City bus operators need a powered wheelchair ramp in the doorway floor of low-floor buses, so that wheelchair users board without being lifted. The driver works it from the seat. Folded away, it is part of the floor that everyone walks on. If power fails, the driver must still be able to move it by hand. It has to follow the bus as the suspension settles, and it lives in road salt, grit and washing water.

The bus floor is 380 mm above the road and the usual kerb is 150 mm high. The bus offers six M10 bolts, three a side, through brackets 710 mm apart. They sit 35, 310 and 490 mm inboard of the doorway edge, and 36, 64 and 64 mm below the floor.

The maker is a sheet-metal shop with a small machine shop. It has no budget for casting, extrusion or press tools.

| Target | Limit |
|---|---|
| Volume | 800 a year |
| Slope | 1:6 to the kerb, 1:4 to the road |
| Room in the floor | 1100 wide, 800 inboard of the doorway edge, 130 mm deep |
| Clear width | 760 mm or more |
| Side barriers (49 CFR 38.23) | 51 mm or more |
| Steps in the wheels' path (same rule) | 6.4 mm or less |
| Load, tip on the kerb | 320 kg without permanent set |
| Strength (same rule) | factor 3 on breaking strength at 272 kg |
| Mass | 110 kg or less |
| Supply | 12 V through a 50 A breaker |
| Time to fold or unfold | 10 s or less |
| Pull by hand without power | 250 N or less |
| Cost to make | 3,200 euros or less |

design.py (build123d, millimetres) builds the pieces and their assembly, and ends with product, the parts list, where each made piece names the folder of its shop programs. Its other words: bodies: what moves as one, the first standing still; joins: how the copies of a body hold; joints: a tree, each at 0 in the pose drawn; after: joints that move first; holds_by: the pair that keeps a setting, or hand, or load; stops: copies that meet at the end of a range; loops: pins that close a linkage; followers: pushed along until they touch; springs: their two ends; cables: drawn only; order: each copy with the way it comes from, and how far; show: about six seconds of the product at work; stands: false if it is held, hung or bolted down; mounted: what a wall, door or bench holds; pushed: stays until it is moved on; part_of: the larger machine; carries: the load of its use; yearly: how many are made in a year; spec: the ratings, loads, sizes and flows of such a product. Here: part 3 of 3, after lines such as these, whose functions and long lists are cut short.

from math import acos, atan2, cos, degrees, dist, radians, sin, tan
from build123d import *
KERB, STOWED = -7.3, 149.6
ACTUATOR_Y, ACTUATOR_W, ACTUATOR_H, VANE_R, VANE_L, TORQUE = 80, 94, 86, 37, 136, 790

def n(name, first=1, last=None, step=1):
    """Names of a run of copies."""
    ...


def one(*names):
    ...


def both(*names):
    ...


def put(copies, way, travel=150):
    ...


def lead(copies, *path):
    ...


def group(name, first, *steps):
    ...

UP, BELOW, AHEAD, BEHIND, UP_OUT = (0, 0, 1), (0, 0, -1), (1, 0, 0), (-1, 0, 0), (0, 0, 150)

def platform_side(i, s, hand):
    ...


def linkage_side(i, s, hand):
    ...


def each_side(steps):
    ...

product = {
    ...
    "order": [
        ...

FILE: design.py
        group("platforms", one("Rear platform"), put(both("Heel plate"), BELOW), put(n("Flush rivet", 1, 20), UP),
              put(one("Main hinge", "Main hinge leaf"), BEHIND), put(one("Centre hinge", "Centre hinge leaf"), BELOW), put(one("Front platform"), UP),
              put(n("Main rivet", 1, 16) + n("Rivet", 1, 31), UP), put(one("Rear tread", "Front tread", "Transition plate"), UP), put(n("Transition screw", 1, 8), UP),
              put(one("Skid"), AHEAD), put(n("Skid screw", 1, 3), BELOW), *each_side(platform_side)),

        put(["@platforms"], AHEAD), lead(n("Hinge screw", 1, 17), (25, 0, 0), (0, 0, -100)), lead(n("Hinge nut", 1, 17), (-15, 0, 0), (0, 0, -100)), *each_side(linkage_side),
    ],

    "show": [{"move": {"drive": drive, "float": roller}, "seconds": seconds, "steady": True} for drive, roller, seconds in (
        (1, 4.5, 0.1), (20, 4.5, 0.4), (26, -9, 0.2), (40, -12.3, 0.3), (133, -12.3, 1.4), (145, -7.2, 0.3), (STOWED, -6.25, 0.2),
        (145, -7.2, 0.2), (133, -12.3, 0.3), (40, -12.3, 1.4), (26, -9, 0.3), (20, 4.5, 0.2), (-3, 4.5, 0.5), (-4.3, 2.2, 0.2))],
    "stands": False,
    "mounted": one("Near wall", "Far wall"),  # the trim also bears on the bus's floor, and the skid on the kerb
    "part_of": "low-floor bus",
    "carries": [{"on": one("Rear platform", "Front platform"), "newtons": 3560}],  # only with the skid on the kerb
    "spec": {"size": [2205, 998, 242], "grams": 94000, "volts": 12, "watts": 500,
             "work": [{"drive": "drive", "by": "fluid", "out": "swing", "travel": 195, "newtons": 233000, "rated": 590000}],  # at the stowing relief, less a fifth for the seals
             "loads": [{"joint": "drive", "newton_metres": TORQUE}]},
}
